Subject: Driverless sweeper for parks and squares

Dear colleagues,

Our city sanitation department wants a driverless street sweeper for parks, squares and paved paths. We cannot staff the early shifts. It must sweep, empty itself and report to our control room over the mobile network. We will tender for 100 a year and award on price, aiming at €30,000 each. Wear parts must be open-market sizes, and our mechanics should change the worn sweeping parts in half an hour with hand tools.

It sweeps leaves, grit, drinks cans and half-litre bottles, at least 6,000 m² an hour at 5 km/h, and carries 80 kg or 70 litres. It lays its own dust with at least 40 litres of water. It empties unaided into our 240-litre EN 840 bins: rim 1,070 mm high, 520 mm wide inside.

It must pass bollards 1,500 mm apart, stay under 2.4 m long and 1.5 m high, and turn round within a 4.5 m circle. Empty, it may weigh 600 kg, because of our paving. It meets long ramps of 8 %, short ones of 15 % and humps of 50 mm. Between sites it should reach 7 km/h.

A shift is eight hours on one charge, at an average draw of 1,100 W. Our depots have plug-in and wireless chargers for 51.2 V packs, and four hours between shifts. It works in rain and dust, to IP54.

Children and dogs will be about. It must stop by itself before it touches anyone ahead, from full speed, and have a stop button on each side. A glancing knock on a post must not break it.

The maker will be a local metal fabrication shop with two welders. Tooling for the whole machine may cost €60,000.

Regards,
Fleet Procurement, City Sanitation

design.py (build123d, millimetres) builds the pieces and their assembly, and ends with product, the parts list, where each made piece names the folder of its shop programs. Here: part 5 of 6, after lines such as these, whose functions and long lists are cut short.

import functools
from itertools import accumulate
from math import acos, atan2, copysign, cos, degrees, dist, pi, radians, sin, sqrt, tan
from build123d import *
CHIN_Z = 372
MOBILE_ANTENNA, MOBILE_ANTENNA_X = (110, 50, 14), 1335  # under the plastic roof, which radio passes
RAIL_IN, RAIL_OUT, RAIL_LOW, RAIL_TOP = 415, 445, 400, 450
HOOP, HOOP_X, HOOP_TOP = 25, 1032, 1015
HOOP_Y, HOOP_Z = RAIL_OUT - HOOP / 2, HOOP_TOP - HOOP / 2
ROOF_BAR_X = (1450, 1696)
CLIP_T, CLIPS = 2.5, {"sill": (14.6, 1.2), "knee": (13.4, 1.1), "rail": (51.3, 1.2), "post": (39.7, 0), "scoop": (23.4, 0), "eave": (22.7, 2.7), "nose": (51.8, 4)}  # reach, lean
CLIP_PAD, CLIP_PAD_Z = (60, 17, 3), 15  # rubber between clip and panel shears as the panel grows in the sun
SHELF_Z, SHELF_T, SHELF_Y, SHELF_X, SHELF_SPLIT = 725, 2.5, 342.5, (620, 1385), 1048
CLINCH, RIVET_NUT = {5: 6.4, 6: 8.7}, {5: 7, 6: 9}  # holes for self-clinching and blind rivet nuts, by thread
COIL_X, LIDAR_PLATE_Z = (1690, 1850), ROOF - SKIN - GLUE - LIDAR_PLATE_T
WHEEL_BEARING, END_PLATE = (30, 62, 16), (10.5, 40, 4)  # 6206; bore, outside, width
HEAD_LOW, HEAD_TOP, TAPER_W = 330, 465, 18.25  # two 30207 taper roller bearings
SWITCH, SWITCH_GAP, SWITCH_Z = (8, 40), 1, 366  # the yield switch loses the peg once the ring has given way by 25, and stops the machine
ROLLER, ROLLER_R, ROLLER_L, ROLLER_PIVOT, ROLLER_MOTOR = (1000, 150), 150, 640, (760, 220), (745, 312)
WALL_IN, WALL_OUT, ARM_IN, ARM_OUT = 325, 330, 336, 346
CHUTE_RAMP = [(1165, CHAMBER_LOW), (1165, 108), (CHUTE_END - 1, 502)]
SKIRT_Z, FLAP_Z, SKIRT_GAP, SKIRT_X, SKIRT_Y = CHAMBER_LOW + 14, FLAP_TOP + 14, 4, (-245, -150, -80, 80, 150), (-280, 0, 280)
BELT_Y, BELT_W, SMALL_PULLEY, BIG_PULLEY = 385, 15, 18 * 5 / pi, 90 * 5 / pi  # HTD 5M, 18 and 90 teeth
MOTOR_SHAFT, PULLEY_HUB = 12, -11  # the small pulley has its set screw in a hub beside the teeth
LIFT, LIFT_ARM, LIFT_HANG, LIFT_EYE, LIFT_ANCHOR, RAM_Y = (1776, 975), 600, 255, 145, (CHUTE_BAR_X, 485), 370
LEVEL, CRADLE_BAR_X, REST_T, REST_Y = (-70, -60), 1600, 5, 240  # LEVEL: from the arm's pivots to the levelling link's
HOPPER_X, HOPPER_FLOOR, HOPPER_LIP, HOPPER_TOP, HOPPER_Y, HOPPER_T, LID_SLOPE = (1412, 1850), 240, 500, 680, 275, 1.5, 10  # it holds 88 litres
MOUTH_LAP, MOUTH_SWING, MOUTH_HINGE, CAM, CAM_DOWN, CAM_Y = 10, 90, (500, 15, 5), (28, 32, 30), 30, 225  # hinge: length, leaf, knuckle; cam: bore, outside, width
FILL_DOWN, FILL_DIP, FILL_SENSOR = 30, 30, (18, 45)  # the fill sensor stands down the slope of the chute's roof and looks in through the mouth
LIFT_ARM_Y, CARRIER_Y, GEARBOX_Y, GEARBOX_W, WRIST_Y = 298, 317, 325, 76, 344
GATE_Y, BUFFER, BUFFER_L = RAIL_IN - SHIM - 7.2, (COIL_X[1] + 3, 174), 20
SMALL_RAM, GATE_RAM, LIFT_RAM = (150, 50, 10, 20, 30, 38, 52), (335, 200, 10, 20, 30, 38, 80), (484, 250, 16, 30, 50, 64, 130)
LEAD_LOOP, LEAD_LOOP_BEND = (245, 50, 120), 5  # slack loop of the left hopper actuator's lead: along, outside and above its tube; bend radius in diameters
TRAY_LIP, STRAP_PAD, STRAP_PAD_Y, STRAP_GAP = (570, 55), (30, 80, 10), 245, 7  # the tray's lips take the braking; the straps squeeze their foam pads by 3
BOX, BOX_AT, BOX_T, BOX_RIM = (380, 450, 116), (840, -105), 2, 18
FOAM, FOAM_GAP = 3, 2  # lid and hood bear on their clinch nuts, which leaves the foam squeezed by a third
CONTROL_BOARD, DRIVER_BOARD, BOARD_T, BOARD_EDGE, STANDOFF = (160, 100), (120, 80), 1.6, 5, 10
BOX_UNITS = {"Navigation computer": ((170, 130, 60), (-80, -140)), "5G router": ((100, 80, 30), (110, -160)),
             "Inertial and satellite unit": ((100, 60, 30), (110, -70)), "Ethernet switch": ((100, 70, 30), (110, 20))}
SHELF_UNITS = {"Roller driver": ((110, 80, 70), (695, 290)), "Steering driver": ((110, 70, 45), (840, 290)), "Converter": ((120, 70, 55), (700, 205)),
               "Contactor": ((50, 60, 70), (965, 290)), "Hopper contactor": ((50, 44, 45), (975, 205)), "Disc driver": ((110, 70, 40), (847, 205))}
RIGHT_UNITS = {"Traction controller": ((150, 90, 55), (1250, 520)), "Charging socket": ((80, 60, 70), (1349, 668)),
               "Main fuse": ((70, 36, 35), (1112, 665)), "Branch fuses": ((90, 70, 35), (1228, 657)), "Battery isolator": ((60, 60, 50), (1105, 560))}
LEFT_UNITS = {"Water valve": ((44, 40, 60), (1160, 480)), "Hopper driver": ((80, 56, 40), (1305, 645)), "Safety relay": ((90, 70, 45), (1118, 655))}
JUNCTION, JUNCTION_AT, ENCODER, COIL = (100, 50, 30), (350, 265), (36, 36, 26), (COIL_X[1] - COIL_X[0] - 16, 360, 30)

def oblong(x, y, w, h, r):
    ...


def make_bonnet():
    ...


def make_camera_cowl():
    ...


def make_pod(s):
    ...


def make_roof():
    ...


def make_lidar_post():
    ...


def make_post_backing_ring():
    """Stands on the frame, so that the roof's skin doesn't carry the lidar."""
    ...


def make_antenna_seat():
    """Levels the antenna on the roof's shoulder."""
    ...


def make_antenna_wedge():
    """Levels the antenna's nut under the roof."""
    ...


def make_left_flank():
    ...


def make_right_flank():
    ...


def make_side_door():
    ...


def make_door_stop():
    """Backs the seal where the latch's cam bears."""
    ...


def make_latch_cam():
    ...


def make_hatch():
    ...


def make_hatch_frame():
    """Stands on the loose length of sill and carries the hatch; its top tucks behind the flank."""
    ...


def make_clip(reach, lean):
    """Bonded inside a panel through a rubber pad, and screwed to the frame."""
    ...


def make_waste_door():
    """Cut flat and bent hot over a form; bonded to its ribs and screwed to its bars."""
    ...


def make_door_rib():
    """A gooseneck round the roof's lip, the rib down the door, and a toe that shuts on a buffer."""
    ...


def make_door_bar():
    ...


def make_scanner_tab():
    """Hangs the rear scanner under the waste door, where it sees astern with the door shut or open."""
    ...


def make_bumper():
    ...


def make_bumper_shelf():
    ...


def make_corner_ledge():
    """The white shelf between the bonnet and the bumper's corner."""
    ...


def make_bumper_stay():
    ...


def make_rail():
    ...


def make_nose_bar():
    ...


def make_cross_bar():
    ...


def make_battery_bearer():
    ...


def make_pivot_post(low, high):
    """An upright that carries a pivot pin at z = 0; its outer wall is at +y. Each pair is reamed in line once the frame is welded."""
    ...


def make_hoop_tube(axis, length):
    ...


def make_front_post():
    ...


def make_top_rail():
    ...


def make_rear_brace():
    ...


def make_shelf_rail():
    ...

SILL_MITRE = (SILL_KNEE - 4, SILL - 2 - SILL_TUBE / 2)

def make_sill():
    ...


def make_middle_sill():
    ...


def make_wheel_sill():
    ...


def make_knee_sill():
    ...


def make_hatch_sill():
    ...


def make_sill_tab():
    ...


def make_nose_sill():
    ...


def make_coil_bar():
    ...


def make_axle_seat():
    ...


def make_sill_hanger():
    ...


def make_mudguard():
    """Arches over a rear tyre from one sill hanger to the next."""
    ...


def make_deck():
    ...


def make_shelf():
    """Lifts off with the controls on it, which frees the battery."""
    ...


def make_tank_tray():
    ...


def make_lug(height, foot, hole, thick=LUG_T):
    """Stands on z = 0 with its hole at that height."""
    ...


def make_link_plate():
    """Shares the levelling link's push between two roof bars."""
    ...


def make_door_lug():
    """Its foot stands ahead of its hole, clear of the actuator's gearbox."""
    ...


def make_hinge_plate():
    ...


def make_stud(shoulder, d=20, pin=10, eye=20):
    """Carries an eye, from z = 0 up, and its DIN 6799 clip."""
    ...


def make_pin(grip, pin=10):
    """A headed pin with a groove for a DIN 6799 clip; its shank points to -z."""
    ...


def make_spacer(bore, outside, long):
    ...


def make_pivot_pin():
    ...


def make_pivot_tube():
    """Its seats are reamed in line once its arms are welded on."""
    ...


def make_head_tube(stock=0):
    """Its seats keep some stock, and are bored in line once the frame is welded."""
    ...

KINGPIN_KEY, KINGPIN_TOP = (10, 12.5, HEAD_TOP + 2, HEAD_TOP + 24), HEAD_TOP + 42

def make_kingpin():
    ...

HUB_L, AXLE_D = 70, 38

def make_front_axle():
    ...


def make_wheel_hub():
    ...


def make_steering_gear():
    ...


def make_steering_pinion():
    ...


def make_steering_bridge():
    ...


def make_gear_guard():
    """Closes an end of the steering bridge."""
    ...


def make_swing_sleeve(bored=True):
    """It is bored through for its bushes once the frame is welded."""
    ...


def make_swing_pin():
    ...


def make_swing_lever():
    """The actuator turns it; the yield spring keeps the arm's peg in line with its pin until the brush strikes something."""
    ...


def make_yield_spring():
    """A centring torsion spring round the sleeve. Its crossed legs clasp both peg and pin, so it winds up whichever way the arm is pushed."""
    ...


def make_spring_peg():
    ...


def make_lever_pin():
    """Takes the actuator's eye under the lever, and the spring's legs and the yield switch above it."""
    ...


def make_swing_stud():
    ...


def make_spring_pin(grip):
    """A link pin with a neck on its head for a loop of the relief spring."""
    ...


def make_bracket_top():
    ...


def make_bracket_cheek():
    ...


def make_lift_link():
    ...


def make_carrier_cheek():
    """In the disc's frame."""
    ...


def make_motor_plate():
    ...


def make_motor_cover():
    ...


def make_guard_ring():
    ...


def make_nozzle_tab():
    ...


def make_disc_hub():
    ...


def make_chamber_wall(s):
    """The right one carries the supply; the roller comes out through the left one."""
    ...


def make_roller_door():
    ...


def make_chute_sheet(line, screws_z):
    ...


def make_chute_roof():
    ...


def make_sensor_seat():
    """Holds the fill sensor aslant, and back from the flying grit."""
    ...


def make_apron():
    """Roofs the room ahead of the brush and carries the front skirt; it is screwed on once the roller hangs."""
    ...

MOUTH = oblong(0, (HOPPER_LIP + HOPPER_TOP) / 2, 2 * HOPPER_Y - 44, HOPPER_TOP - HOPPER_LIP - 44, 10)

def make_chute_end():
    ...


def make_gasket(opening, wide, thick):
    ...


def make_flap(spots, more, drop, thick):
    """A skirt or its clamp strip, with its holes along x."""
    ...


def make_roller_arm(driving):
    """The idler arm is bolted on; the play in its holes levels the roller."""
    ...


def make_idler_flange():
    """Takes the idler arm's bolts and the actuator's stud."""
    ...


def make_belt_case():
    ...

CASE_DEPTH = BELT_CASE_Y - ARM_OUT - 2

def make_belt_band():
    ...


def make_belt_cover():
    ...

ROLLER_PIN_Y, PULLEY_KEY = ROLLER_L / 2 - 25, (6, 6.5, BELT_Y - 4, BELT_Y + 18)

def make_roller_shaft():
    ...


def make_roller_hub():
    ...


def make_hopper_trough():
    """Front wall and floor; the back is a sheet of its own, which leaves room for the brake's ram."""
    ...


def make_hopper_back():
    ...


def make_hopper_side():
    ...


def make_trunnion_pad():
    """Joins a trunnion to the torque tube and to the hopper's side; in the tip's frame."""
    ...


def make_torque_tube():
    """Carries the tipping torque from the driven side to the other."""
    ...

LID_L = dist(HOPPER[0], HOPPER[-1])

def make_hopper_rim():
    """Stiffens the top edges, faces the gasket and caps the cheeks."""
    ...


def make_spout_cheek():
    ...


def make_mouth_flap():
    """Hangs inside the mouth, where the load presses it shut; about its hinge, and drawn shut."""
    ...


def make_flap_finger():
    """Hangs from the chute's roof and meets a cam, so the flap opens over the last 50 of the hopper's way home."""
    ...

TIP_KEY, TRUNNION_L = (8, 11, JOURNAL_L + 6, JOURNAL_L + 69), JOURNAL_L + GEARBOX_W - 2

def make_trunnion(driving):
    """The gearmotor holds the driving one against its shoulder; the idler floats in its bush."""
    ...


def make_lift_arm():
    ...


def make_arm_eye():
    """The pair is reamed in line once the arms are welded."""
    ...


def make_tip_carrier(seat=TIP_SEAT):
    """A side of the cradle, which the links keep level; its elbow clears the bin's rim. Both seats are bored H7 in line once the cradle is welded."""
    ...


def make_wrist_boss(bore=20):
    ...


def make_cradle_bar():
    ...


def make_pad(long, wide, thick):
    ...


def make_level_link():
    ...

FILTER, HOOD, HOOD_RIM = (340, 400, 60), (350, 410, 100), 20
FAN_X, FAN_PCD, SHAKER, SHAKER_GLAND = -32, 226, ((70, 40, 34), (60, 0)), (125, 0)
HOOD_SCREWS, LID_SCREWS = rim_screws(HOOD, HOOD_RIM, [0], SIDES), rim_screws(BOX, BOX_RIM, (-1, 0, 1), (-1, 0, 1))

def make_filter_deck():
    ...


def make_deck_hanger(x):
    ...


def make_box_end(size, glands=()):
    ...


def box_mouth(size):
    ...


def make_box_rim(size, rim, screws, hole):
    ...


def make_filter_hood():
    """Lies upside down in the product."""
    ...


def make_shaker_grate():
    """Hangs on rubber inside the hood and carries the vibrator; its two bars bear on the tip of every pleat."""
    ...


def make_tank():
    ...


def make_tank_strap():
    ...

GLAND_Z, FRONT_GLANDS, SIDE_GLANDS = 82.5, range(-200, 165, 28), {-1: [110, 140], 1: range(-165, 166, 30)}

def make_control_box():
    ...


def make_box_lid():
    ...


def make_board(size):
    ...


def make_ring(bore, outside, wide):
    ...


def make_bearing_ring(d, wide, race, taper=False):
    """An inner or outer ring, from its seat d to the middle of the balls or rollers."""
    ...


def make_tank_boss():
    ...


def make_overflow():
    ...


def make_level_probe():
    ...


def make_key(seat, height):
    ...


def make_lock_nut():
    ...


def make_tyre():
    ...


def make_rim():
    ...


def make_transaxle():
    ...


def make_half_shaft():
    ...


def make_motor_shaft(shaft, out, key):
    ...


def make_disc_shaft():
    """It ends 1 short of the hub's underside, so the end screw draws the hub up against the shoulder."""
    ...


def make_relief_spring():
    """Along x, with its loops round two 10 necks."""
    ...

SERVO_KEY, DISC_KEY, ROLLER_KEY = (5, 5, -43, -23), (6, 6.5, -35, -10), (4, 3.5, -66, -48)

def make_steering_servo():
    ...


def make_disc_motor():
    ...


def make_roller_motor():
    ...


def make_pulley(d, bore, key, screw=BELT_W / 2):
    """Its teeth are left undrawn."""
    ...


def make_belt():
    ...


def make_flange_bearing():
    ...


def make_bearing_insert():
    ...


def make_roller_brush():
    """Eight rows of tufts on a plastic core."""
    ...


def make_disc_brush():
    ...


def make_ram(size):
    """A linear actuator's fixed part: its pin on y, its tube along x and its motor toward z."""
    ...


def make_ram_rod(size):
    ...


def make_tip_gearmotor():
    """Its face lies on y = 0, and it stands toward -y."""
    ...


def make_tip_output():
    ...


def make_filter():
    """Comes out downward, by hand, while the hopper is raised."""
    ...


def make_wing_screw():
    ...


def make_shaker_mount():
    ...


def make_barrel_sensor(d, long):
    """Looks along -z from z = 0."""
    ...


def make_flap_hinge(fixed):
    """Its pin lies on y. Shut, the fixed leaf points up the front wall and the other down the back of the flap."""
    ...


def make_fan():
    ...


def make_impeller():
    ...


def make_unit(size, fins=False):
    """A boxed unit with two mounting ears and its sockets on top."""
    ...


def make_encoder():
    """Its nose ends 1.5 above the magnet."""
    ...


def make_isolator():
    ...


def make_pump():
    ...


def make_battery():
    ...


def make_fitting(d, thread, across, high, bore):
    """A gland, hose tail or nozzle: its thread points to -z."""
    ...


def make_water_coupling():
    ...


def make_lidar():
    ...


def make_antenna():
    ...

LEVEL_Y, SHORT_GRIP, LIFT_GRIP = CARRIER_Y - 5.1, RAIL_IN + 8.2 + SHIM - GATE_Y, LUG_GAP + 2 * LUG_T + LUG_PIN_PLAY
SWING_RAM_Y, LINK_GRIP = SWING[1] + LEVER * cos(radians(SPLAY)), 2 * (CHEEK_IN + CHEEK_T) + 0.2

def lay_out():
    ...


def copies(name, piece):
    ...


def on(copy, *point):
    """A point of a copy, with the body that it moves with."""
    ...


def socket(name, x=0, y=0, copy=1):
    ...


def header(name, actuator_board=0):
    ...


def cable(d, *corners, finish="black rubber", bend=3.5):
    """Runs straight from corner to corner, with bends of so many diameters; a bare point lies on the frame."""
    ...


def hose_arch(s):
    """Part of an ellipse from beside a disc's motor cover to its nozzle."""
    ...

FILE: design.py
def harness():
    return [
        # Battery, 51.2 V: single cores of 25 mm2; of 16 mm2 for charging
        cable(10, on("Battery-1", 923, 317, 643), (923, 401, 643), (1094, 401, 665), socket("Main fuse", 18)),
        cable(10, socket("Main fuse", -18), (1130, 418, 665), (1117, 418, 578), socket("Battery isolator", -12, 18)),
        cable(10, socket("Battery isolator", 12, -18), (1093, 418, 542), (1093, 410, 836), (975, 410, 836), (975, 304, 836), socket("Contactor", 10, 14)),
        cable(10, socket("Contactor", -10, 14), (955, 304, 836), (955, 410, 836), (955, 410, 740), (955, 330, 740), (1258, 330, 740), (1258, 423, 740), (1258, 423, 545),
              socket("Traction controller", -8, 25)),
        cable(10, on("Battery-1", 905, 317, 627), (905, 355, 627), (1137, 341, 621), (1141, 419, 621), (1258, 423, 525), socket("Traction controller", -8, 5)),
        cable(8, on("Battery-1", 886, 317, 627), (886, 348, 627), (1040, 342, 600), (1321, 342, 600), on("Charging socket-1", 28, -30, 12)),
        cable(8, on("Battery-1", 886, 317, 643), (886, 366, 643), (1040, 354, 600), (1321, 354, 600), on("Charging socket-1", 28, -30, 24)),
        cable(8, on("Charging socket-1", 30, -30, 56), (1319, 386, 600), (1319, 400, 560), (1319, 400, 456), (1730, 400, 456), (1730, 400, 151),
              (1730, 166, 151), on("Charging receiver-1", -40, -166, 0)),
        cable(8, on("Charging socket-1", 20, -30, 56), (1329, 386, 600), (1329, 409, 560), (1329, 409, 456), (1721, 409, 456), (1721, 409, 151),
              (1721, 166, 151), on("Charging receiver-1", -49, -166, 0)),
        # Fused branches
        cable(8, socket("Battery isolator", -12, -18), (1117, 409, 542), (1170, 409, 560), (1198, 396, 633), socket("Branch fuses", 30, -24)),
        cable(10, socket("Contactor", 5, -16), (970, 274, 850), (1045, 274, 850), (1045, 401, 850), (1045, 401, 690), (1198, 401, 681), socket("Branch fuses", 30, 24)),
        cable(10, socket("Traction controller", -8, -12), (1258, 422, 508), (1280, 422, 570), (1258, 404, 633), socket("Branch fuses", -30, -24)),
        cable(8, socket("Branch fuses", 14, 24), (1214, 398, 681), (1214, 398, 812), (1214, 324, 812), (775, 324, 812), (775, 225, 812), (710, 225, 812),
              socket("Converter", 10, 20)),
        cable(9, socket("Branch fuses", 2, 24), (1226, 398, 681), (1226, 398, 830), (1226, 324, 830), (770, 324, 830), (705, 304, 830), socket("Roller driver", 10, 14)),
        cable(7, socket("Branch fuses", -9, 24), (1237, 398, 681), (1237, 398, 821), (1237, 324, 821), (900, 324, 821), (850, 304, 821),
              socket("Steering driver", 10, 14)),
        cable(7, socket("Branch fuses", -19, 24), (1247, 398, 681), (1247, 398, 803), (1247, 326, 803), (912, 326, 803), (912, 223, 803), (850, 223, 803),
              socket("Disc driver", 3, 18)),
        # Motors
        cable(8, socket("Traction controller", -12, -32), (1262, 434, 488), (1241, 398, 425), (1241, 360, 380), (1241, 360, 106), (1241, 290, 106), (1241, 143, 120),
              on("Transaxle-1", -140, 143, -70)),
        cable(8, socket("Traction controller", 0, -32), (1250, 434, 488), (1232, 398, 425), (1232, 360, 380), (1232, 360, 106), (1232, 290, 106), (1232, 131, 120),
              on("Transaxle-1", -140, 131, -70)),
        cable(8, socket("Traction controller", 12, -32), (1238, 434, 488), (1223, 398, 425), (1223, 360, 380), (1223, 360, 106), (1223, 290, 106), (1223, 119, 120),
              on("Transaxle-1", -140, 119, -70)),
        cable(5, socket("Traction controller", 10, -14), (1240, 406, 506), (1205, 404, 480), (1215, 398, 425), (1215, 360, 380), (1215, 360, 106), (1215, 290, 106),
              (1215, 108, 120), on("Transaxle-1", -140, 108, -70)),
        cable(9, socket("Roller driver", -10, 22), (685, 312, 832), (610, 312, 832), (610, 312, 540), (745, 312, 440), (745, 71, 440), (745, 71, 312),
              on("Roller motor-1", 0, 0, 195)),
        cable(8, socket("Steering driver", -10, -4), (830, 286, 804), (830, 220, 820), (550, 220, 820), (550, 220, 688), (550, 100, 688),
              on("Steering servo-1", 44, 0, 172)),
        cable(7, socket("Disc driver", -12, -10), (835, 195, 795), (640, 195, 795), (640, -150, 795), (550, -150, 795), (550, -150, 500), (550, -253, 500),
              (459, -253, 500), (459, -253, 365), on("Swing pin-1", 0, -47, 295), on("Motor plate-1", -135, -46, 182), on("Disc motor-1", 12, 46, 62)),
        cable(7, socket("Disc driver", -12, 10), (835, 215, 795), (600, 215, 795), (459, 253, 500), (459, 253, 365), on("Swing pin-2", 0, 47, 295),
              on("Motor plate-2", -135, 46, 182), on("Disc motor-2", -12, 46, 62)),
        cable(6, socket("Branch fuses", -32, 24), (1260, 390, 681), (1278, 390, 754), (1278, 320, 754), (1390, 320, 754), (1390, 0, 754), (1390, 0, 932),
              on("Fan-1", -45, 0, 140)),
        cable(8, socket("Converter", -10), (690, 205, 822), (963, 213, 812), socket("Hopper contactor", -12, 8)),
        cable(8, socket("Hopper contactor", 10, 8), (985, 213, 804), (1044, 213, 804), (1044, -400, 804), (1044, -400, 706), (1240, -400, 706), (1293, -402, 663),
              socket("Hopper driver", -12, 18)),
        cable(7, socket("Hopper driver", 12, -18), (1317, -RAM_Y - LEAD_LOOP[1], 627), on("Lift actuator-1", LEAD_LOOP[0], -LEAD_LOOP[1], LEAD_LOOP[2]),
              on("Lift actuator-1", LEAD_LOOP[0], 0, 66), on("Lift actuator-1", 201, 0, 66), bend=LEAD_LOOP_BEND),
        cable(7, socket("Hopper driver", 12, 18), (1317, -398, 663), (1317, -398, 760), (1317, -320, 760), (1400, -320, 760), (1400, -320, 700), (1400, 290, 700),
              (1500, 290, 700), on("Lift actuator-2", 243, 0, 66), on("Lift actuator-2", 201, 0, 66)),
        cable(7, socket("Hopper driver"), (1305, -425, 645), (1305, -430, 968), (1730, -430, 968), (1730, -360, 968), (1730, -360, 1030), (1810, -360, 1030),
              on("Lift arm-1", 70, -30, 28), on("Lift arm-1", 210, -21, 24), on("Lift arm-1", 380, -21, -10), on("Lift arm-1", 470, -64, -10),
              on("Lift arm-1", LIFT_ARM - 16, -68, -10), on("Tip gearmotor-1", -145, -41, -250), on("Tip gearmotor-1", -112, -41, -250)),
        cable(4, socket("Hopper driver", 12), (1317, -410, 645), (1335, -410, 690), (1335, -410, 738), (1392, -360, 738), (1392, -308, 738), (1392, -308, 706),
              (1240, -308, 702), on("Fill sensor-1", 0, 0, 68), on("Fill sensor-1", 0, 0, FILL_SENSOR[1])),
        # Control box: supply and links
        cable(7, socket("Converter", -10, -22), (690, 183, 810), (590, 183, 810), (590, 240, 810), (650, 240, 810), (705, 168, 810), (705, 84, 810), (725, -55, 775),
              header("supply")),
        cable(6, socket("Converter", 10, -22), (710, 183, 806), (650, 183, 860), (650, -193, 860), (606, -193, 860), (606, -193, 810), (683, -193, 810), (750, -195, 814),
              socket("Navigation computer", -10, 50)),
        cable(6, header("left arm"), (751, -55, 775), (755, -5, 775), header("control", 1)),
        cable(6, header("right arm"), (787, -55, 775), (905, -5, 775), header("control", 2)),
        cable(5, header("computer"), (717, -95, 775), (790, -95, 810), (750, -215, 810), socket("Navigation computer", -10, 30)),
        cable(5, socket("Navigation computer", 10, 50), (770, -195, 820), (770, -107, 820), (914, -107, 780), socket("Ethernet switch", -36, -22)),
        cable(5, socket("Navigation computer", 10, -20), (770, -265, 820), (950, -265, 780), socket("5G router")),
        cable(5, socket("Navigation computer", 10, 20), (770, -225, 820), (920, -185, 780), socket("Inertial and satellite unit", -30, -10)),
        cable(5, socket("5G router", -30, 20), (920, -245, 826), (825, 50, 826), (825, 90, 810), (825, 165, 810), (985, 190, 850), (985, 190, 1113), (1230, 190, 1113),
              (1230, 0, 1144), on("5G antenna-1", -55, 0, 7)),
        cable(5, header("level"), (851, -73, 775), (855, 90, 810), (855, 160, 810), (1015, 165, 860), (1015, 165, 1026), (1150, 0, 1026), (1180, 0, 1068),
              (1217, 0, 1068), on("Level probe-1", 0, 0, 22)),
        # Stop circuit
        cable(7, header("safety"), (831, -55, 775), (700, -100, 820), (680, -137, 810), (600, -137, 810), (600, -355, 810), (1015, -360, 790), (1088, -402, 760),
              (1088, -402, 679), socket("Safety relay", -30, 24)),
        cable(5, socket("Safety relay", -30, 8), (1088, -393, 663), (1036, -393, 663), (1036, -393, 828), (1036, 286, 828), (952, 286, 828),
              socket("Contactor", -13, -4)),
        cable(5, socket("Safety relay", -30, -8), (1088, -398, 647), (1036, -386, 647), (1036, -386, 793), (1036, 195, 793), (975, 195, 793),
              socket("Hopper contactor", 0, -10)),
        cable(5, socket("Safety relay", 15, 24), (1133, -400, 679), (1133, -400, 810), (1133, -340, 810), (1250, -340, 810), (1250, -419, 955),
              on("Stop button-1", 0, 0, -36)),
        cable(5, socket("Safety relay", 0, 24), (1118, -402, 679), (1118, -402, 872), (1118, -320, 872), (1048, -320, 872), (1048, 320, 872), (1250, 320, 872),
              (1250, 320, 955), on("Stop button-2", 0, 0, -36)),
        cable(4, socket("Safety relay", -30, -24), (1088, -406, 631), (1010, -406, 631), (1010, -406, 470), (480, -406, 470), (480, -135, 470), (270, -135, 470),
              (270, -135, 430), (135, -135, 330), (135, -135, 296), (94, -135, 296), on("Bumper safety edge-1", 94, -135, 311)),
        cable(4, socket("Safety relay", 30, 24), (1148, -398, 679), (1148, -398, 745), (1148, -328, 745), (1420, -328, 745), (1420, -232, 745),
              on("Deck safety edge-1", -440, -232, 6), on("Deck safety edge-1", -4, -232, 11)),
        cable(5, socket("Safety relay", -10, -24), (1108, -395, 631), (1108, -395, 530), (1108, -454, 458), (1108, -454, 408), (1732, -449, 408), (1732, -449, 154),
              (1830, -449, 154), (1830, -170, 154), (1868, -130, 154), (1868, -90, 132), (1896, -52, 132), on("Rear scanner-1", -30, 0, 6)),
        cable(4, socket("Safety relay", 5, -24), (1123, -400, 631), (1123, -400, 494), (290, -400, 476), (153, -301, 440), (153, -301, 349), (150.3, -458, 349),
              on("Corner scanner-1", 0, -2.3, 0)),
        cable(4, socket("Safety relay", 18, -24), (1136, -400, 631), (1136, -400, 488), (520, -400, 476), (500, -380, 476), (262, -340, 482), (262, 340, 482),
              (153, 301, 440), (153, 301, 349), (150.3, 458, 349), on("Corner scanner-2", 2.3, 0, 0)),
        cable(4, socket("Safety relay", 30, -24), (1148, -400, 631), (1148, -400, 482), (1040, -400, 480), (990, -418, 480), (520, -418, 470), (478, -468, 460), (478, -468, 405),
              on("Yield switch-1", 0, 0, 70), on("Yield switch-1", 0, 0, SWITCH[1])),
        cable(4, socket("Safety relay", 30, -8), (1148, -394, 647), (1172, -394, 620), (1172, -394, 500), (1100, -394, 476), (512, -394, 466), (512, 400, 466),
              (478, 468, 460), (478, 468, 405), on("Yield switch-2", 0, 0, 70), on("Yield switch-2", 0, 0, SWITCH[1])),
        # CAN, and the enable from the safety relay
        cable(5, header("drivers"), (717, -113, 800), (735, 90, 810), (735, 160, 810), (847, 181, 788), socket("Disc driver", 0, -24)),
        cable(5, socket("Disc driver", -10, 24), (837, 229, 793), (837, 270, 793), socket("Steering driver", -3, -20)),
        cable(5, socket("Steering driver", -13, -24), (827, 266, 800), (750, 266, 818), (705, 266, 818), socket("Roller driver", 10, -24)),
        cable(5, socket("Roller driver", 10, -4), (705, 286, 818), (760, 286, 818), (760, 362, 790), (760, 362, 690), (905, 340, 643), on("Battery-1", 905, 317, 643)),
        cable(5, on("Battery-1", 923, 317, 627), (923, 336, 627), (1040, 335, 610), (1240, 335, 610), (1240, 406, 610), (1240, 406, 545),
              socket("Traction controller", 10, 25)),
        cable(5, socket("Traction controller", 10), (1240, 408, 520), (1290, 408, 600), (1290, 408, 764), (1290, 326, 764), (1400, 326, 764), (1400, -300, 772),
              (1370, -326, 772), (1276, -326, 772), (1276, -392, 772), (1276, -392, 660), (1293, -392, 627), socket("Hopper driver", -12, -18)),
        cable(5, socket("Hopper driver", 0, 18), (1305, -391, 663), (1305, -391, 780), (1305, -320, 780), (1390, -320, 780), (1390, -20, 780), (1390, -20, 932),
              on("Fan-1", -40, -20, 140)),
        cable(5, on("Battery-1", 896, 317, 635), (896, 376, 635), (1040, 366, 604), (1321, 366, 604), on("Charging socket-1", 28, -30, 36)),
        cable(5, on("Charging socket-1", 35, -30, 46), (1314, 376, 610), (1310, 396, 570), (1310, 418, 520), (1310, 418, 464), (1370, 418, 464), (1400, 409, 464), (1660, 409, 464),
              (1713, 392, 464), (1713, 392, 151),
              (1713, 166, 151), on("Charging receiver-1", -57, -166, 0)),
        cable(5, on("Charging receiver-1", 50, -160, 0), (1820, 160, 154), (1868, 130, 154), (1868, 90, 132), (1896, 52, 132), on("Rear scanner-1", 30, 0, 6)),
        # Actuators, pump, valve and shaker
        cable(5, header("lift", 1), (716, 56, 810), (680, 3, 810), (550, 3, 810), (550, -40, 810), (550, -40, 490), (550, -263, 490), (447, -263, 490), (447, -263, 372),
              on("Swing pin-1", -45, -30, 285), on("Swing pin-1", -35, 0, 200), on("Disc actuator-1", -16, 0, 35), on("Disc actuator-1", 14, 0, 35)),
        cable(5, header("lift", 2), (866, 56, 775), (800, 59, 760), (680, 59, 760), (680, 59, 810), (550, 59, 810), (550, 59, 660), (550, 263, 660), (550, 263, 490),
              (447, 263, 490), (447, 263, 372), on("Swing pin-2", -45, 30, 285), on("Swing pin-2", -35, 0, 200), on("Disc actuator-2", -16, 0, 35),
              on("Disc actuator-2", 14, 0, 35)),
        cable(5, header("swing", 1), (742, 56, 775), (680, 31, 760), (680, 31, 810), (610, 31, 810), (610, 31, 720), (610, -330, 720), (610, -330, 390), (664, -375, 336),
              on("Small actuator-1", 14, 0, 35)),
        cable(5, header("swing", 2), (892, 56, 800), (892, 92, 800), (720, 90, 800), (675, 90, 810), (675, 160, 810), (600, 170, 710), (600, 310, 710), (600, 310, 490),
              (664, 310, 490), (664, 375, 336), on("Small actuator-2", 14, 0, 35)),
        cable(5, header("roller", 1), (768, 56, 775), (765, 90, 810), (765, 160, 810), (765, 160, 750), (640, 160, 750), (640, -320, 750), (600, -320, 750),
              (600, -320, 490), (915, -320, 490), (915, -366, 450), on("Roller actuator-1", 29, 0, 55)),
        cable(5, header("door", 1), (794, 56, 830), (980, -260, 830), (980, -300, 810), (980, -372, 810), (980, -372, 880), (1015, -372, 900), (1015, -372, 1026),
              (1100, -410, 1026), (1410, -410, 1026), (1410, -340, 1064), (1491, -340, 1064), on("Door actuator-1", 29, -20, 35)),
        cable(5, header("door", 2), (944, 56, 775), (915, 90, 810), (915, 180, 810), (1015, 180, 850), (1015, 180, 1026), (1100, 410, 1026), (1410, 410, 1026),
              (1410, 340, 1064), (1491, 340, 1064), on("Door actuator-2", 29, 20, 35)),
        cable(5, header("pump"), (815, -135, 810), (860, -135, 810), (860, -305, 810), (610, -305, 810), (610, -360, 740), (1220, -360, 740), (1220, -360, 590),
              (1220, -406, 590), (1295, -406, 548), on("Water pump-1", 30, 0, 56)),
        cable(5, header("valve"), (831, -135, 775), (790, -230, 810), (680, -249, 810), (610, -249, 810), (610, -249, 730), (610, -360, 730), (1040, -360, 730),
              (1040, -410, 730), (1040, -410, 480), (1160, -410, 480), socket("Water valve")),
        cable(5, header("shaker"), (847, -135, 810), (885, 90, 810), (885, 160, 810), (885, 160, 740), (1040, 160, 740), (1040, 320, 740), (1390, 320, 740),
              (1390, 60, 740), (1390, 60, 925), (1722, 60, 925), on("Gland-1", 0, 0, 76), on("Filter shaker-1", 0, -65, 12), on("Filter shaker-1", 0, -20, 12)),
        # Roof and tail
        cable(6, socket("Ethernet switch", 30, 20), (980, -65, 784), (945, 87, 810), (945, 170, 810), (990, 170, 810), (990, 230, 860), (990, 230, 1117),
              (1495, 230, 1117), (1495, 0, 1117), on("Lidar-1", 0, 0, 0)),
        cable(5, socket("Inertial and satellite unit", 30, -12), (980, -187, 780), (950, -300, 810), (950, -370, 810), (950, -370, 860), (950, -324, 860),
              (1360, -324, 860), (1360, -324, 1109), (1608, -324, 1109), on("Antenna-1", 0, 0, -27)),
        cable(5, socket("Inertial and satellite unit", 30, 12), (980, -163, 780), (975, -90, 810), (975, 160, 810), (975, 160, 1020), (1020, 160, 1020),
              (1020, 220, 1020), (1020, 220, 1109), (1608, 220, 1109), (1608, 324, 1109), on("Antenna-2", 0, 0, -27)),
        cable(5, header("beacon"), (799, -135, 775), (795, -60, 810), (795, 160, 810), (920, 260, 810), (1000, 220, 810), (1000, 220, 1121), (1340, 220, 1121),
              (1340, 177, 1121), on("Beacon-1", 0, 0, -16)),
        cable(5, header("tail lamps"), (783, -135, 775), (840, -200, 810), (840, -277, 810), (610, -277, 810), (600, -340, 750), (1440, -340, 750), (1440, -300, 750),
              (1440, -300, 960), (1720, -300, 960), (1720, -300, 1110), (1800, -300, 1110), (1893, -300, 1095), on("Waste door-1", 1893, -370, 1095),
              on("Waste door-1", 1850, -365, 1105), on("Waste door-1", 1812, -365, 1062), on("Waste door-1", 1828, -365, 940), on("Tail lamp-1", -100, 62, -35),
              on("Tail lamp-1", -3, 62, -35), on("Tail lamp-1", -3, 62, 0)),
        cable(5, on("Tail lamp-1", 3, 62, 0), on("Tail lamp-1", 3, 62, -32), on("Tail lamp-1", 3, 122, -7), on("Tail lamp-2", 3, -122, -7),
              on("Tail lamp-2", 3, -62, -32), on("Tail lamp-2", 3, -62, 0)),
        cable(5, socket("Ethernet switch", 30), (980, -85, 810), (1005, 90, 810), (1005, 160, 810), (1005, 160, 770), (1005, 200, 770), (1005, 200, 1110),
              (1500, 200, 1110), (1500, -200, 1110), (1800, -200, 1110), (1893, -200, 1095), on("Waste door-1", 1893, -130, 1095), on("Waste door-1", 1850, -125, 1105),
              on("Waste door-1", 1812, -125, 1062), on("Waste door-1", 1828, -125, 940), on("Camera-1", 0, -60, -36), on("Camera-1", 0, 0, -36),
              on("Camera-1", 0, 0, -14)),
        # Nose
        cable(5, socket("Ethernet switch", -36, 20), (914, -65, 780), (680, -10, 800), (680, -10, 760), (680, -53, 760), (680, -53, 810), (610, -53, 810), (420, 0, 880),
              (365, 0, 907), on("Camera-2", 0, 0, -14)),
        cable(5, socket("Ethernet switch", -36), (914, -85, 780), (680, -81, 760), (680, -81, 810), (610, -81, 810), (134, 0, 498), on("Depth camera-1", 0, 0, -40)),
        cable(5, socket("Navigation computer", -10), (750, -245, 826), (693, -221, 810), (610, -221, 810), (610, -221, 870), (610, 0, 999),
              on("Loudspeaker-1", 0, 0, 30)),
        cable(7, header("left sensors"), (733, -135, 775), (686, -165, 810), (550, -165, 810), (550, -165, 512), (550, -265, 512), (362, -265, 512),
              socket("Junction box", 0, -12)),
        cable(4, socket("Junction box", 0, 12), (338, -265, 502), (159, -279, 510), on("Head lamp-1", 0, 0, -50)),
        cable(4, socket("Junction box", -18, 12), (338, -283, 502), (190, -283, 510), (190, -353, 590), on("Kerb camera-1", -12, 0, -27), on("Kerb camera-1", 0, 0, -18)),
        cable(4, socket("Junction box", -36, 12), (338, -301, 502), (148, -301, 502), (148, -301, 349), (145.7, -458, 349), on("Corner scanner-1", 0, 2.3, 0)),
        cable(4, socket("Junction box", -36, -12), (362, -301, 502), (362, -449, 502), (432, -449, 447), on("Sonar-4", 0, 11, -22)),
        cable(7, header("right sensors"), (761, -135, 775), (686, -135, 810), (686, -25, 810), (550, -25, 810), (550, -25, 512), (550, 265, 512), (362, 265, 512),
              socket("Junction box", 0, -12, 2)),
        cable(4, socket("Junction box", 0, 12, 2), (338, 265, 502), (159, 279, 510), on("Head lamp-2", 0, 0, -50)),
        cable(4, socket("Junction box", 18, 12, 2), (338, 283, 502), (190, 283, 510), (190, 353, 590), on("Kerb camera-2", -12, 0, -27), on("Kerb camera-2", 0, 0, -18)),
        cable(4, socket("Junction box", 36, 12, 2), (338, 301, 502), (148, 301, 502), (148, 301, 349), (145.7, 458, 349), on("Corner scanner-2", -2.3, 0, 0)),
        cable(4, socket("Junction box", 36, -12, 2), (362, 301, 502), (362, 449, 502), (432, 449, 447), on("Sonar-8", 0, 11, -22)),
        cable(5, socket("Ethernet switch", 30, -22), (980, -107, 780), (1020, -107, 780), (1020, -170, 770), (680, -170, 770), (680, -109, 810), (610, -109, 810),
              (540, -160, 810), (540, -160, 506), (540, -240, 506), (420, -240, 506), (362, -283, 506), socket("Junction box", -18, -12)),
        cable(5, socket("Junction box", 18, -12), (362, -247, 570), (362, 247, 570), socket("Junction box", -18, -12, 2)),
        cable(4, socket("Junction box", 36, -12), (362, -229, 559), (405, 0, 559), socket("Steering encoder")),
        cable(4, socket("Junction box", 36, 12), (338, -229, 502), (280, -229, 502), (280, -229, 413), (280, -146, 413), on("Sonar-1", 0, 11, -22)),
        # Sonar bus
        cable(4, on("Sonar-1", 0, -11, -22), (160, -146, 391), (122, 11, 402), on("Sonar-2", 0, 11, -22)),
        cable(4, on("Sonar-2", 0, -11, -22), (122, -11, 402), (122, -11, 370), (160, -11, 370), (125, 146, 413), on("Sonar-3", 0, 11, -22)),
        cable(4, on("Sonar-4", 0, -11, -22), (432, -449, 425), (934, -449, 447), on("Sonar-5", 0, 11, -22)),
        cable(4, on("Sonar-5", 0, -11, -22), (934, -449, 425), (1436, -449, 447), on("Sonar-6", 0, 11, -22)),
        cable(4, on("Sonar-6", 0, -11, -22), (1436, -449, 425), (1938, -449, 447), on("Sonar-7", 0, 11, -22)),
        cable(4, on("Sonar-8", 0, -11, -22), (432, 449, 425), (934, 449, 447), on("Sonar-9", 0, 11, -22)),
        cable(4, on("Sonar-9", 0, -11, -22), (934, 449, 425), (1436, 449, 447), on("Sonar-10", 0, 11, -22)),
        cable(4, on("Sonar-10", 0, -11, -22), (1436, 449, 425), (1938, 449, 447), on("Sonar-11", 0, 11, -22)),
        # Water
        cable(25, on("Overflow elbow-1", 0, -45, 35), (1222, -376, 1042), (1222, -424, 700), (1222, -424, 530), (1222, -396, 465), (1222, -396, 110)),
        cable(10, on("Strainer-1", 0, 0, 34), (1177, -400, 772), (1177, -400, 700), (1233, -375, 640), on("Water pump-1", -32, 44, 45)),
        cable(10, on("Water pump-1", -32, -44, 45), (1233, -375, 468), on("Water valve-1", 22, -12, 45)),
        cable(8, on("Water valve-1", -22, -10, 40), (1100, -370, 470), (1100, -370, 400), (980, -370, 400), (980, -370, 460), (980, -440, 460), (530, -440, 460),
              (530, -340, 460), (530, -253, 510), (431, -253, 510), (431, -253, 365), on("Swing pin-1", 45, -58, 280), on("Motor plate-1", -70, -92, 140),
              on("Motor plate-1", -15, -104, 152), *hose_arch(-1)),
        cable(8, on("Water valve-1", -22, 10, 40), (1025, -370, 490), (1025, 304, 490), (520, 304, 490), (431, 253, 510), (431, 253, 365),
              on("Swing pin-2", 45, 58, 280), on("Motor plate-2", -70, 92, 140), on("Motor plate-2", -15, 104, 152), *hose_arch(1)),
        cable(12, on("Water coupling-1", 9.5, 0, -19), on("Water coupling-1", 46, 0, -19), (1259, -470, 340), (1020, -469, 360), (1020, -380, 360), (1020, -380, 700),
              (1020, -389, 860), (1177, -389, 962), on("Hose tail-1", 0, 0, 20)),
        cable(12, on("Water coupling-2", 9.5, 0, -19), on("Water coupling-2", 46, 0, -19), (1259, 470, 340), (1020, 469, 360), (1020, 380, 360), (1020, 389, 650),
              (1177, 389, 962), on("Hose tail-2", 0, 0, 20)),
    ]


# ---- Materials, finishes and bought units

ABS, NYLON, ACETAL, ALU, SHEET_ALU = "ABS", "PA12", "acetal (POM)", "aluminium 6061-T6", "aluminium 5052-H32"
STEEL, STRONG, SHAFT, STAINLESS = "mild steel S235", "structural steel S355", "steel C45", "stainless steel 304"
WHITE, BLACK, ZINC = "white paint", "black paint", "zinc steel"
TRANSAXLE = "brushless transaxle motor 48 V 1500 W at 3000 rpm, 3600 rpm top, 32:1 gearbox with differential, encoder and spring-applied brake, IP65"
SERVO = "servo motor 48 V 300 W with brake and 25:1 planetary gearbox, IP65"
DISC_MOTOR = "brushless gear motor 48 V 120 W, 20:1, Hall sensors, IP65"
ROLLER_DRIVE = "brushless motor 48 V 800 W, 3000 rpm, IP65"
TIP_MOTOR = "self-locking worm gear motor with planetary first stage 24 V 200 W, 1500:1, 300 N m, hollow shaft 30, encoder, IP65"
SMALL_ACTUATOR = "self-locking linear actuator 24 V 30 W, 500 N (1000 N peak), stroke 50, potentiometer, end switches, IP65"
FLOAT_ACTUATOR = SMALL_ACTUATOR + ", push-only rod (spline)"
DOOR_ACTUATOR = "self-locking linear actuator 24 V 60 W, 1000 N (1500 N peak), stroke 200, potentiometer, end switches, IP65"
LIFT_ACTUATOR = "self-locking linear actuator 24 V 250 W, 4500 N (6000 N peak), stroke 250, Hall sensors, end switches, IP65"
FAN = "centrifugal fan with brushless motor 48 V 180 W, CAN and enable, guard in its outlet"
LATCH = "key-locked quarter-turn cam latch with detent"
SPRUNG_HINGE = "self-closing stainless piano hinge 500 x 30, sprung to 0.6 N m when shut"
COARSE = {4: 0.7, 5: 0.8, 6: 1, 8: 1.25, 10: 1.5}


def tapped(d, spots, z0, z1, pitch=None):
    return [{"male": False, "d": d, "pitch": pitch or COARSE[d], "from": [*s, z0], "to": [*s, z1]} for s in spots]


def stud(d, length, pitch):
    return [{"male": True, "d": d, "pitch": pitch, "from": [0, 0, 0], "to": [0, 0, -length]}]


def set_screw_thread(bore, wall=7, z=BELT_W / 2):
    return [{"male": False, "d": 5, "pitch": COARSE[5], "from": [0, bore / 2 + wall, z], "to": [0, bore / 2, z]}]


def made(folder, material, finish, **words):
    return {"folder": folder, "material": material, "finish": finish, **words}


def bought(what, grams, finish, threads=None):
    return {"bought": what, "grams": grams, "finish": finish, **({"threads": threads} if threads else {})}


def profile(what, grams, material="rubber EPDM"):
    return bought(what, grams, "grey rubber") | {"material": material}


if __name__ == "__main__":
    order = lay_out()
    assembly = Compound(children=[
        *copies("Bonnet", make_bonnet()),  # Bonnet
        *copies("Roof", make_roof()),  # Roof
        *copies("Left flank", make_left_flank()),  # Left flank
        *copies("Right flank", make_right_flank()),  # Right flank
        *copies("Side door", make_side_door()),  # Side door
        *copies("Hatch", make_hatch()),  # Hatch
        *copies("Waste door", make_waste_door()),  # Waste door
        *copies("Camera cowl", make_camera_cowl()),  # Camera cowl
        *copies("Corner ledge", make_corner_ledge()),  # Corner ledge
        *copies("Left pod", make_pod(-1)),  # Left pod
        *copies("Right pod", make_pod(1)),  # Right pod
        *copies("Lidar post", make_lidar_post()),  # Lidar post
        *copies("Post backing ring", make_post_backing_ring()),  # Post backing ring
        *copies("Lidar stay", make_hoop_tube("z", LIDAR_PLATE_Z - HOOP_TOP)),  # Lidar stay
        *copies("Antenna seat", make_antenna_seat()),  # Antenna seat
        *copies("Antenna wedge", make_antenna_wedge()),  # Antenna wedge
        *copies("Motor cover", make_motor_cover()),  # Motor cover
        *copies("Door stop", make_door_stop()),  # Door stop
        *copies("Latch cam", make_latch_cam()),  # Latch cam
        *copies("Hatch frame", make_hatch_frame()),  # Hatch frame
        *copies("Sill clip", make_clip(*CLIPS["sill"])),  # Sill clip
        *copies("Eave clip", make_clip(*CLIPS["eave"])),  # Eave clip
        *copies("Post clip", make_clip(*CLIPS["post"])),  # Post clip
        *copies("Nose clip", make_clip(*CLIPS["nose"])),  # Nose clip
        *copies("Scoop clip", make_clip(*CLIPS["scoop"])),  # Scoop clip
        *copies("Rail clip", make_clip(*CLIPS["rail"])),  # Rail clip
        *copies("Knee clip", make_clip(*CLIPS["knee"])),  # Knee clip
        *copies("Clip pad", make_pad(*CLIP_PAD)),  # Clip pad
        *copies("Door rib", make_door_rib()),  # Door rib
        *copies("Door bar", make_door_bar()),  # Door bar
        *copies("Bumper", make_bumper()),  # Bumper
        *copies("Bumper shelf", make_bumper_shelf()),  # Bumper shelf
        *copies("Bumper stub", make_hoop_tube("z", RAIL_LOW - CHIN_Z + 3)),  # Bumper stub
        *copies("Bumper stay", make_bumper_stay()),  # Bumper stay
        *copies("Rail", make_rail()),  # Rail
        *copies("Nose bar", make_nose_bar()),  # Nose bar
        *copies("Cross bar", make_cross_bar()),  # Cross bar
        *copies("Battery bearer", make_battery_bearer()),  # Battery bearer
        *copies("Roller hanger", make_pivot_post(-28, RAIL_LOW - ROLLER_PIVOT[1])),  # Roller hanger
        *copies("Rear post", make_pivot_post(RAIL_TOP - LIFT[1], HOOP_TOP - LIFT[1])),  # Rear post
        *copies("Front post", make_front_post()),  # Front post
        *copies("Shelf post", make_hoop_tube("z", SHELF_Z - HOOP - RAIL_TOP)),  # Shelf post
        *copies("Top rail", make_top_rail()),  # Top rail
        *copies("Rear brace", make_rear_brace()),  # Rear brace
        *copies("Roof bar", make_hoop_tube("y", 2 * HOOP_Y - HOOP)),  # Roof bar
        *copies("Shelf rail", make_shelf_rail()),  # Shelf rail
        *copies("Coil bar", make_coil_bar()),  # Coil bar
        *copies("Front deck hanger", make_deck_hanger(ROOF_BAR_X[0])),  # Front deck hanger
        *copies("Rear deck hanger", make_deck_hanger(ROOF_BAR_X[1])),  # Rear deck hanger
        *copies("Sill", make_sill()),  # Sill
        *copies("Knee sill", make_knee_sill()),  # Knee sill
        *copies("Hatch sill", make_hatch_sill()),  # Hatch sill
        *copies("Middle sill", make_middle_sill()),  # Middle sill
        *copies("Wheel sill", make_wheel_sill()),  # Wheel sill
        *copies("Sill tab", make_sill_tab()),  # Sill tab
        *copies("Nose sill", make_nose_sill()),  # Nose sill
        *copies("Sill hanger", make_sill_hanger()),  # Sill hanger
        *copies("Mudguard", make_mudguard()),  # Mudguard
        *copies("Axle seat", make_axle_seat()),  # Axle seat
        *copies("Deck", make_deck()),  # Deck
        *copies("Shelf", make_shelf()),  # Shelf
        *copies("Tank tray", make_tank_tray()),  # Tank tray
        *copies("Lift lug", make_lug(LIFT_ANCHOR[1] - RAIL_TOP, 26, LIFT_RAM[2] + 0.2)),  # Lift lug
        *copies("Link plate", make_link_plate()),  # Link plate
        *copies("Door lug", make_door_lug()),  # Door lug
        *copies("Hinge plate", make_hinge_plate()),  # Hinge plate
        *copies("Buffer lug", make_lug(BUFFER[1] - SILL_MITRE[1] - HOOP / 2, 40, 6)),  # Buffer lug
        *copies("Scanner tab", make_scanner_tab()),  # Scanner tab
        *copies("Left chamber wall", make_chamber_wall(-1)),  # Left chamber wall
        *copies("Right chamber wall", make_chamber_wall(1)),  # Right chamber wall
        *copies("Roller door", make_roller_door()),  # Roller door
        *copies("Chute roof", make_chute_roof()),  # Chute roof
        *copies("Chute ramp", make_chute_sheet(CHUTE_RAMP, SKIRT_Z)),  # Chute ramp
        *copies("Chute end", make_chute_end()),  # Chute end
        *copies("Apron", make_apron()),  # Apron
        *copies("Flap finger", make_flap_finger()),  # Flap finger
        *copies("Sensor seat", make_sensor_seat()),  # Sensor seat
        *copies("Filter deck", make_filter_deck()),  # Filter deck
        *copies("Swing stud", make_swing_stud()),  # Swing stud
        *copies("Link stud", make_stud(GEARBOX_Y - CARRIER_Y, eye=9)),  # Link stud
        *copies("Roller stud", make_stud(ARM_IN + 20 - WALL_IN)),  # Roller stud
        *copies("Short stud", make_stud(14, 14)),  # Short stud
        *copies("Door stud", make_stud(8)),  # Door stud
        *copies("Lift stud", make_stud(RAM_Y - LIFT_ARM_Y - 0.2, 28, *LIFT_RAM[2:4])),  # Lift stud
        *copies("Link pin", make_pin(LINK_GRIP)),  # Link pin
        *copies("Spring pin", make_spring_pin(LINK_GRIP)),  # Spring pin
        *copies("Short pin", make_pin(SHORT_GRIP)),  # Short pin
        *copies("Lift pin", make_pin(LIFT_GRIP, LIFT_RAM[2])),  # Lift pin
        *copies("Pivot pin", make_pivot_pin()),  # Pivot pin
        *copies("Pivot tube", make_pivot_tube()),  # Pivot tube
        *copies("Head tube", make_head_tube()),  # Head tube
        *copies("Kingpin", make_kingpin()),  # Kingpin
        *copies("Front axle", make_front_axle()),  # Front axle
        *copies("Wheel hub", make_wheel_hub()),  # Wheel hub
        *copies("Bearing spacer", make_spacer(30.5, AXLE_D, HUB_L - 2 * WHEEL_BEARING[2])),  # Bearing spacer
        *copies("End plate", make_ring(*END_PLATE)),  # End plate
        *copies("Steering gear", make_steering_gear()),  # Steering gear
        *copies("Steering pinion", make_steering_pinion()),  # Steering pinion
        *copies("Steering bridge", make_steering_bridge()),  # Steering bridge
        *copies("Gear guard", make_gear_guard()),  # Gear guard
        *copies("Swing sleeve", make_swing_sleeve()),  # Swing sleeve
        *copies("Swing pin", make_swing_pin()),  # Swing pin
        *copies("Swing lever", make_swing_lever()),  # Swing lever
        *copies("Spring peg", make_spring_peg()),  # Spring peg
        *copies("Lever pin", make_lever_pin()),  # Lever pin
        *copies("Yield spring", make_yield_spring()),  # Yield spring
        *copies("Bracket top", make_bracket_top()),  # Bracket top
        *copies("Bracket cheek", make_bracket_cheek()),  # Bracket cheek
        *copies("Lift link", make_lift_link()),  # Lift link
        *copies("Eye spacer", make_spacer(10.3, 16, 13.6)),  # Eye spacer
        *copies("Carrier cheek", make_carrier_cheek()),  # Carrier cheek
        *copies("Motor plate", make_motor_plate()),  # Motor plate
        *copies("Guard ring", make_guard_ring()),  # Guard ring
        *copies("Nozzle tab", make_nozzle_tab()),  # Nozzle tab
        *copies("Disc hub", make_disc_hub()),  # Disc hub
        *copies("Roller idler arm", make_roller_arm(False)),  # Roller idler arm
        *copies("Roller drive arm", make_roller_arm(True)),  # Roller drive arm
        *copies("Idler flange", make_idler_flange()),  # Idler flange
        *copies("Belt case", make_belt_case()),  # Belt case
        *copies("Belt band", make_belt_band()),  # Belt band
        *copies("Belt case post", make_ring(8, 14, CASE_DEPTH)),  # Belt case post
        *copies("Belt cover", make_belt_cover()),  # Belt cover
        *copies("Roller shaft", make_roller_shaft()),  # Roller shaft
        *copies("Roller hub", make_roller_hub()),  # Roller hub
        *copies("Side skirt", make_flap(SKIRT_X, 18, SKIRT_Z - SKIRT_GAP, 3)),  # Side skirt
        *copies("Cross skirt", make_flap(SKIRT_Y, 44, SKIRT_Z - SKIRT_GAP, 3)),  # Cross skirt
        *copies("Front skirt", make_flap(SKIRT_Y, 44, FLAP_Z - SKIRT_GAP, 3)),  # Front skirt
        *copies("Side clamp strip", make_flap(SKIRT_X, 18, 11, 2)),  # Side clamp strip
        *copies("Cross clamp strip", make_flap(SKIRT_Y, 44, 11, 2)),  # Cross clamp strip
        *copies("Mouth gasket", make_gasket(MOUTH, 14, 10)),  # Mouth gasket
        *copies("Hopper gasket", make_gasket(oblong(0, 0, LID_L - 18, 2 * HOPPER_Y - 18, 3), 12, 10)),  # Hopper gasket
        *copies("Hopper trough", make_hopper_trough()),  # Hopper trough
        *copies("Hopper back", make_hopper_back()),  # Hopper back
        *copies("Hopper side", make_hopper_side()),  # Hopper side
        *copies("Trunnion pad", make_trunnion_pad()),  # Trunnion pad
        *copies("Torque tube", make_torque_tube()),  # Torque tube
        *copies("Hopper rim", make_hopper_rim()),  # Hopper rim
        *copies("Spout cheek", make_spout_cheek()),  # Spout cheek
        *copies("Mouth flap", make_mouth_flap()),  # Mouth flap
        *copies("Flap cam", make_ring(*CAM)),  # Flap cam
        *copies("Drive trunnion", make_trunnion(True)),  # Drive trunnion
        *copies("Idler trunnion", make_trunnion(False)),  # Idler trunnion

        *copies("Lift arm", make_lift_arm()),  # Lift arm
        *copies("Arm eye", make_arm_eye()),  # Arm eye
        *copies("Tip carrier", make_tip_carrier()),  # Tip carrier
        *copies("Wrist boss", make_wrist_boss()),  # Wrist boss
        *copies("Cradle bar", make_cradle_bar()),  # Cradle bar
        *copies("Hopper rest", make_pad(40, 70, REST_T)),  # Hopper rest
        *copies("Levelling link", make_level_link()),  # Levelling link
        *copies("Filter hood", make_filter_hood()),  # Filter hood
        *copies("Hood end", make_box_end(HOOD)),  # Hood end
        *copies("Hood rim", make_box_rim(HOOD, HOOD_RIM, HOOD_SCREWS, 5.5)),  # Hood rim
        *copies("Hood gasket", make_gasket(box_mouth(HOOD), 7, FOAM)),  # Hood gasket
        *copies("Shaker grate", make_shaker_grate()),  # Shaker grate
        *copies("Tank", make_tank()),  # Tank
        *copies("Tank strap", make_tank_strap()),  # Tank strap
        *copies("Strap pad", make_pad(*STRAP_PAD)),  # Strap pad
        *copies("Control box", make_control_box()),  # Control box
        *copies("Box front", make_box_end(BOX, FRONT_GLANDS)),  # Box front
        *copies("Box back", make_box_end(BOX)),  # Box back
        *copies("Box rim", make_box_rim(BOX, BOX_RIM, LID_SCREWS, CLINCH[5])),  # Box rim
        *copies("Box lid", make_box_lid()),  # Box lid
        *copies("Lid gasket", make_gasket(box_mouth(BOX), 7, FOAM)),  # Lid gasket
        *copies("Control board", make_board(CONTROL_BOARD)),  # Control board
        *copies("Actuator board", make_board(DRIVER_BOARD)),  # Actuator board
        *copies("Tyre", make_tyre()),  # Tyre
        *copies("Rim", make_rim()),  # Rim
        *copies("Transaxle", make_transaxle()),  # Transaxle
        *copies("Half shaft", make_half_shaft()),  # Half shaft
        *copies("Kingpin bearing outer ring", make_bearing_ring(72, TAPER_W, 58, True)),  # Kingpin bearing outer ring
        *copies("Kingpin bearing inner ring", make_bearing_ring(35, TAPER_W, 58, True)),  # Kingpin bearing inner ring
        *copies("Kingpin seal", make_ring(45, 72, 8)),  # Kingpin seal
        *copies("Wheel bearing outer ring", make_bearing_ring(*WHEEL_BEARING[1:], 44)),  # Wheel bearing outer ring
        *copies("Wheel bearing inner ring", make_bearing_ring(*WHEEL_BEARING[::2], 44)),  # Wheel bearing inner ring
        *copies("Kingpin nut", make_lock_nut()),  # Kingpin nut
        *copies("Kingpin key", make_key(KINGPIN_KEY, 8)),  # Kingpin key
        *copies("Servo key", make_key(SERVO_KEY, 5)),  # Servo key
        *copies("Disc key", make_key(DISC_KEY, 6)),  # Disc key
        *copies("Roller key", make_key(PULLEY_KEY, 6)),  # Roller key
        *copies("Roller motor key", make_key(ROLLER_KEY, 4)),  # Roller motor key
        *copies("Trunnion key", make_key(TIP_KEY, 7)),  # Trunnion key
        *copies("Encoder magnet", make_ring(0, 6, 3)),  # Encoder magnet
        *copies("Steering encoder", make_encoder()),  # Steering encoder
        *copies("Steering servo", make_steering_servo()),  # Steering servo
        *copies("Steering servo shaft", make_motor_shaft(16, 45, SERVO_KEY)),  # Steering servo shaft
        *copies("Disc motor", make_disc_motor()),  # Disc motor
        *copies("Disc motor shaft", make_disc_shaft()),  # Disc motor shaft
        *copies("Disc brush", make_disc_brush()),  # Disc brush
        *copies("Relief spring", make_relief_spring()),  # Relief spring
        *copies("Roller brush", make_roller_brush()),  # Roller brush
        *copies("Roller motor", make_roller_motor()),  # Roller motor
        *copies("Roller motor shaft", make_motor_shaft(MOTOR_SHAFT, BELT_Y + BELT_W + 4 - ARM_IN, ROLLER_KEY)),  # Roller motor shaft
        *copies("Motor pulley", make_pulley(SMALL_PULLEY, MOTOR_SHAFT, 4, PULLEY_HUB)),  # Motor pulley
        *copies("Roller pulley", make_pulley(BIG_PULLEY, 20, 6)),  # Roller pulley
        *copies("Belt", make_belt()),  # Belt
        *copies("Flange bearing", make_flange_bearing()),  # Flange bearing
        *copies("Flange bearing insert", make_bearing_insert()),  # Flange bearing insert
        *copies("Small actuator", make_ram(SMALL_RAM)),  # Small actuator
        *copies("Small actuator rod", make_ram_rod(SMALL_RAM)),  # Small actuator rod
        *copies("Disc actuator", make_ram(SMALL_RAM)),  # Disc actuator
        *copies("Disc actuator rod", make_ram_rod(SMALL_RAM)),  # Disc actuator rod
        *copies("Roller actuator", make_ram(SMALL_RAM)),  # Roller actuator
        *copies("Roller actuator rod", make_ram_rod(SMALL_RAM)),  # Roller actuator rod
        *copies("Door actuator", make_ram(GATE_RAM)),  # Door actuator
        *copies("Door actuator rod", make_ram_rod(GATE_RAM)),  # Door actuator rod
        *copies("Lift actuator", make_ram(LIFT_RAM)),  # Lift actuator
        *copies("Lift actuator rod", make_ram_rod(LIFT_RAM)),  # Lift actuator rod
        *copies("Tip gearmotor", make_tip_gearmotor()),  # Tip gearmotor
        *copies("Tip gearmotor output", make_tip_output()),  # Tip gearmotor output
        *copies("Filter", make_filter()),  # Filter
        *copies("Wing screw", make_wing_screw()),  # Wing screw
        *copies("Fan", make_fan()),  # Fan
        *copies("Fan impeller", make_impeller()),  # Fan impeller
        *copies("Filter shaker", make_unit(SHAKER[0])),  # Filter shaker
        *copies("Shaker mount", make_shaker_mount()),  # Shaker mount
        *copies("Fill sensor", make_barrel_sensor(*FILL_SENSOR)),  # Fill sensor
        *copies("Flap hinge", make_flap_hinge(True)),  # Flap hinge
        *copies("Flap hinge leaf", make_flap_hinge(False)),  # Flap hinge leaf
        *copies("Water pump", make_pump()),  # Water pump
        *copies("Water valve", make_unit(LEFT_UNITS["Water valve"][0])),  # Water valve
        *copies("Tank boss", make_tank_boss()),  # Tank boss
        *copies("Strainer", make_fitting(16, 12, 30, 34, 9)),  # Strainer
        *copies("Hose tail", make_fitting(16, 12, 20, 20, 9)),  # Hose tail
        *copies("Level probe", make_level_probe()),  # Level probe
        *copies("Overflow elbow", make_overflow()),  # Overflow elbow
        *copies("Water coupling", make_water_coupling()),  # Water coupling
        *copies("Nozzle", make_fitting(10, 12, 14, 20, 2)),  # Nozzle
        *copies("Battery", make_battery()),  # Battery
        *copies("Navigation computer", make_unit(BOX_UNITS["Navigation computer"][0], True)),  # Navigation computer
        *copies("5G router", make_unit(BOX_UNITS["5G router"][0])),  # 5G router
        *copies("Inertial and satellite unit", make_unit(BOX_UNITS["Inertial and satellite unit"][0])),  # Inertial and satellite unit
        *copies("Ethernet switch", make_unit(BOX_UNITS["Ethernet switch"][0])),  # Ethernet switch
        *copies("Roller driver", make_unit(SHELF_UNITS["Roller driver"][0], True)),  # Roller driver
        *copies("Steering driver", make_unit(SHELF_UNITS["Steering driver"][0], True)),  # Steering driver
        *copies("Disc driver", make_unit(SHELF_UNITS["Disc driver"][0], True)),  # Disc driver
        *copies("Converter", make_unit(SHELF_UNITS["Converter"][0], True)),  # Converter
        *copies("Contactor", make_unit(SHELF_UNITS["Contactor"][0])),  # Contactor
        *copies("Safety relay", make_unit(LEFT_UNITS["Safety relay"][0])),  # Safety relay
        *copies("Hopper contactor", make_unit(SHELF_UNITS["Hopper contactor"][0])),  # Hopper contactor
        *copies("Main fuse", make_unit(RIGHT_UNITS["Main fuse"][0])),  # Main fuse
        *copies("Branch fuses", make_unit(RIGHT_UNITS["Branch fuses"][0])),  # Branch fuses
        *copies("Battery isolator", make_isolator()),  # Battery isolator
        *copies("Traction controller", make_unit(RIGHT_UNITS["Traction controller"][0], True)),  # Traction controller
        *copies("Hopper driver", make_unit(LEFT_UNITS["Hopper driver"][0], True)),  # Hopper driver
        *copies("Charging socket", make_unit(RIGHT_UNITS["Charging socket"][0])),  # Charging socket
        *copies("Charging receiver", make_unit(COIL)),  # Charging receiver
        *copies("Junction box", make_unit(JUNCTION)),  # Junction box
        *copies("Lidar", make_lidar()),  # Lidar
        *copies("Antenna", make_antenna()),  # Antenna
        *copies("5G antenna", make_pad(*MOBILE_ANTENNA)),  # 5G antenna
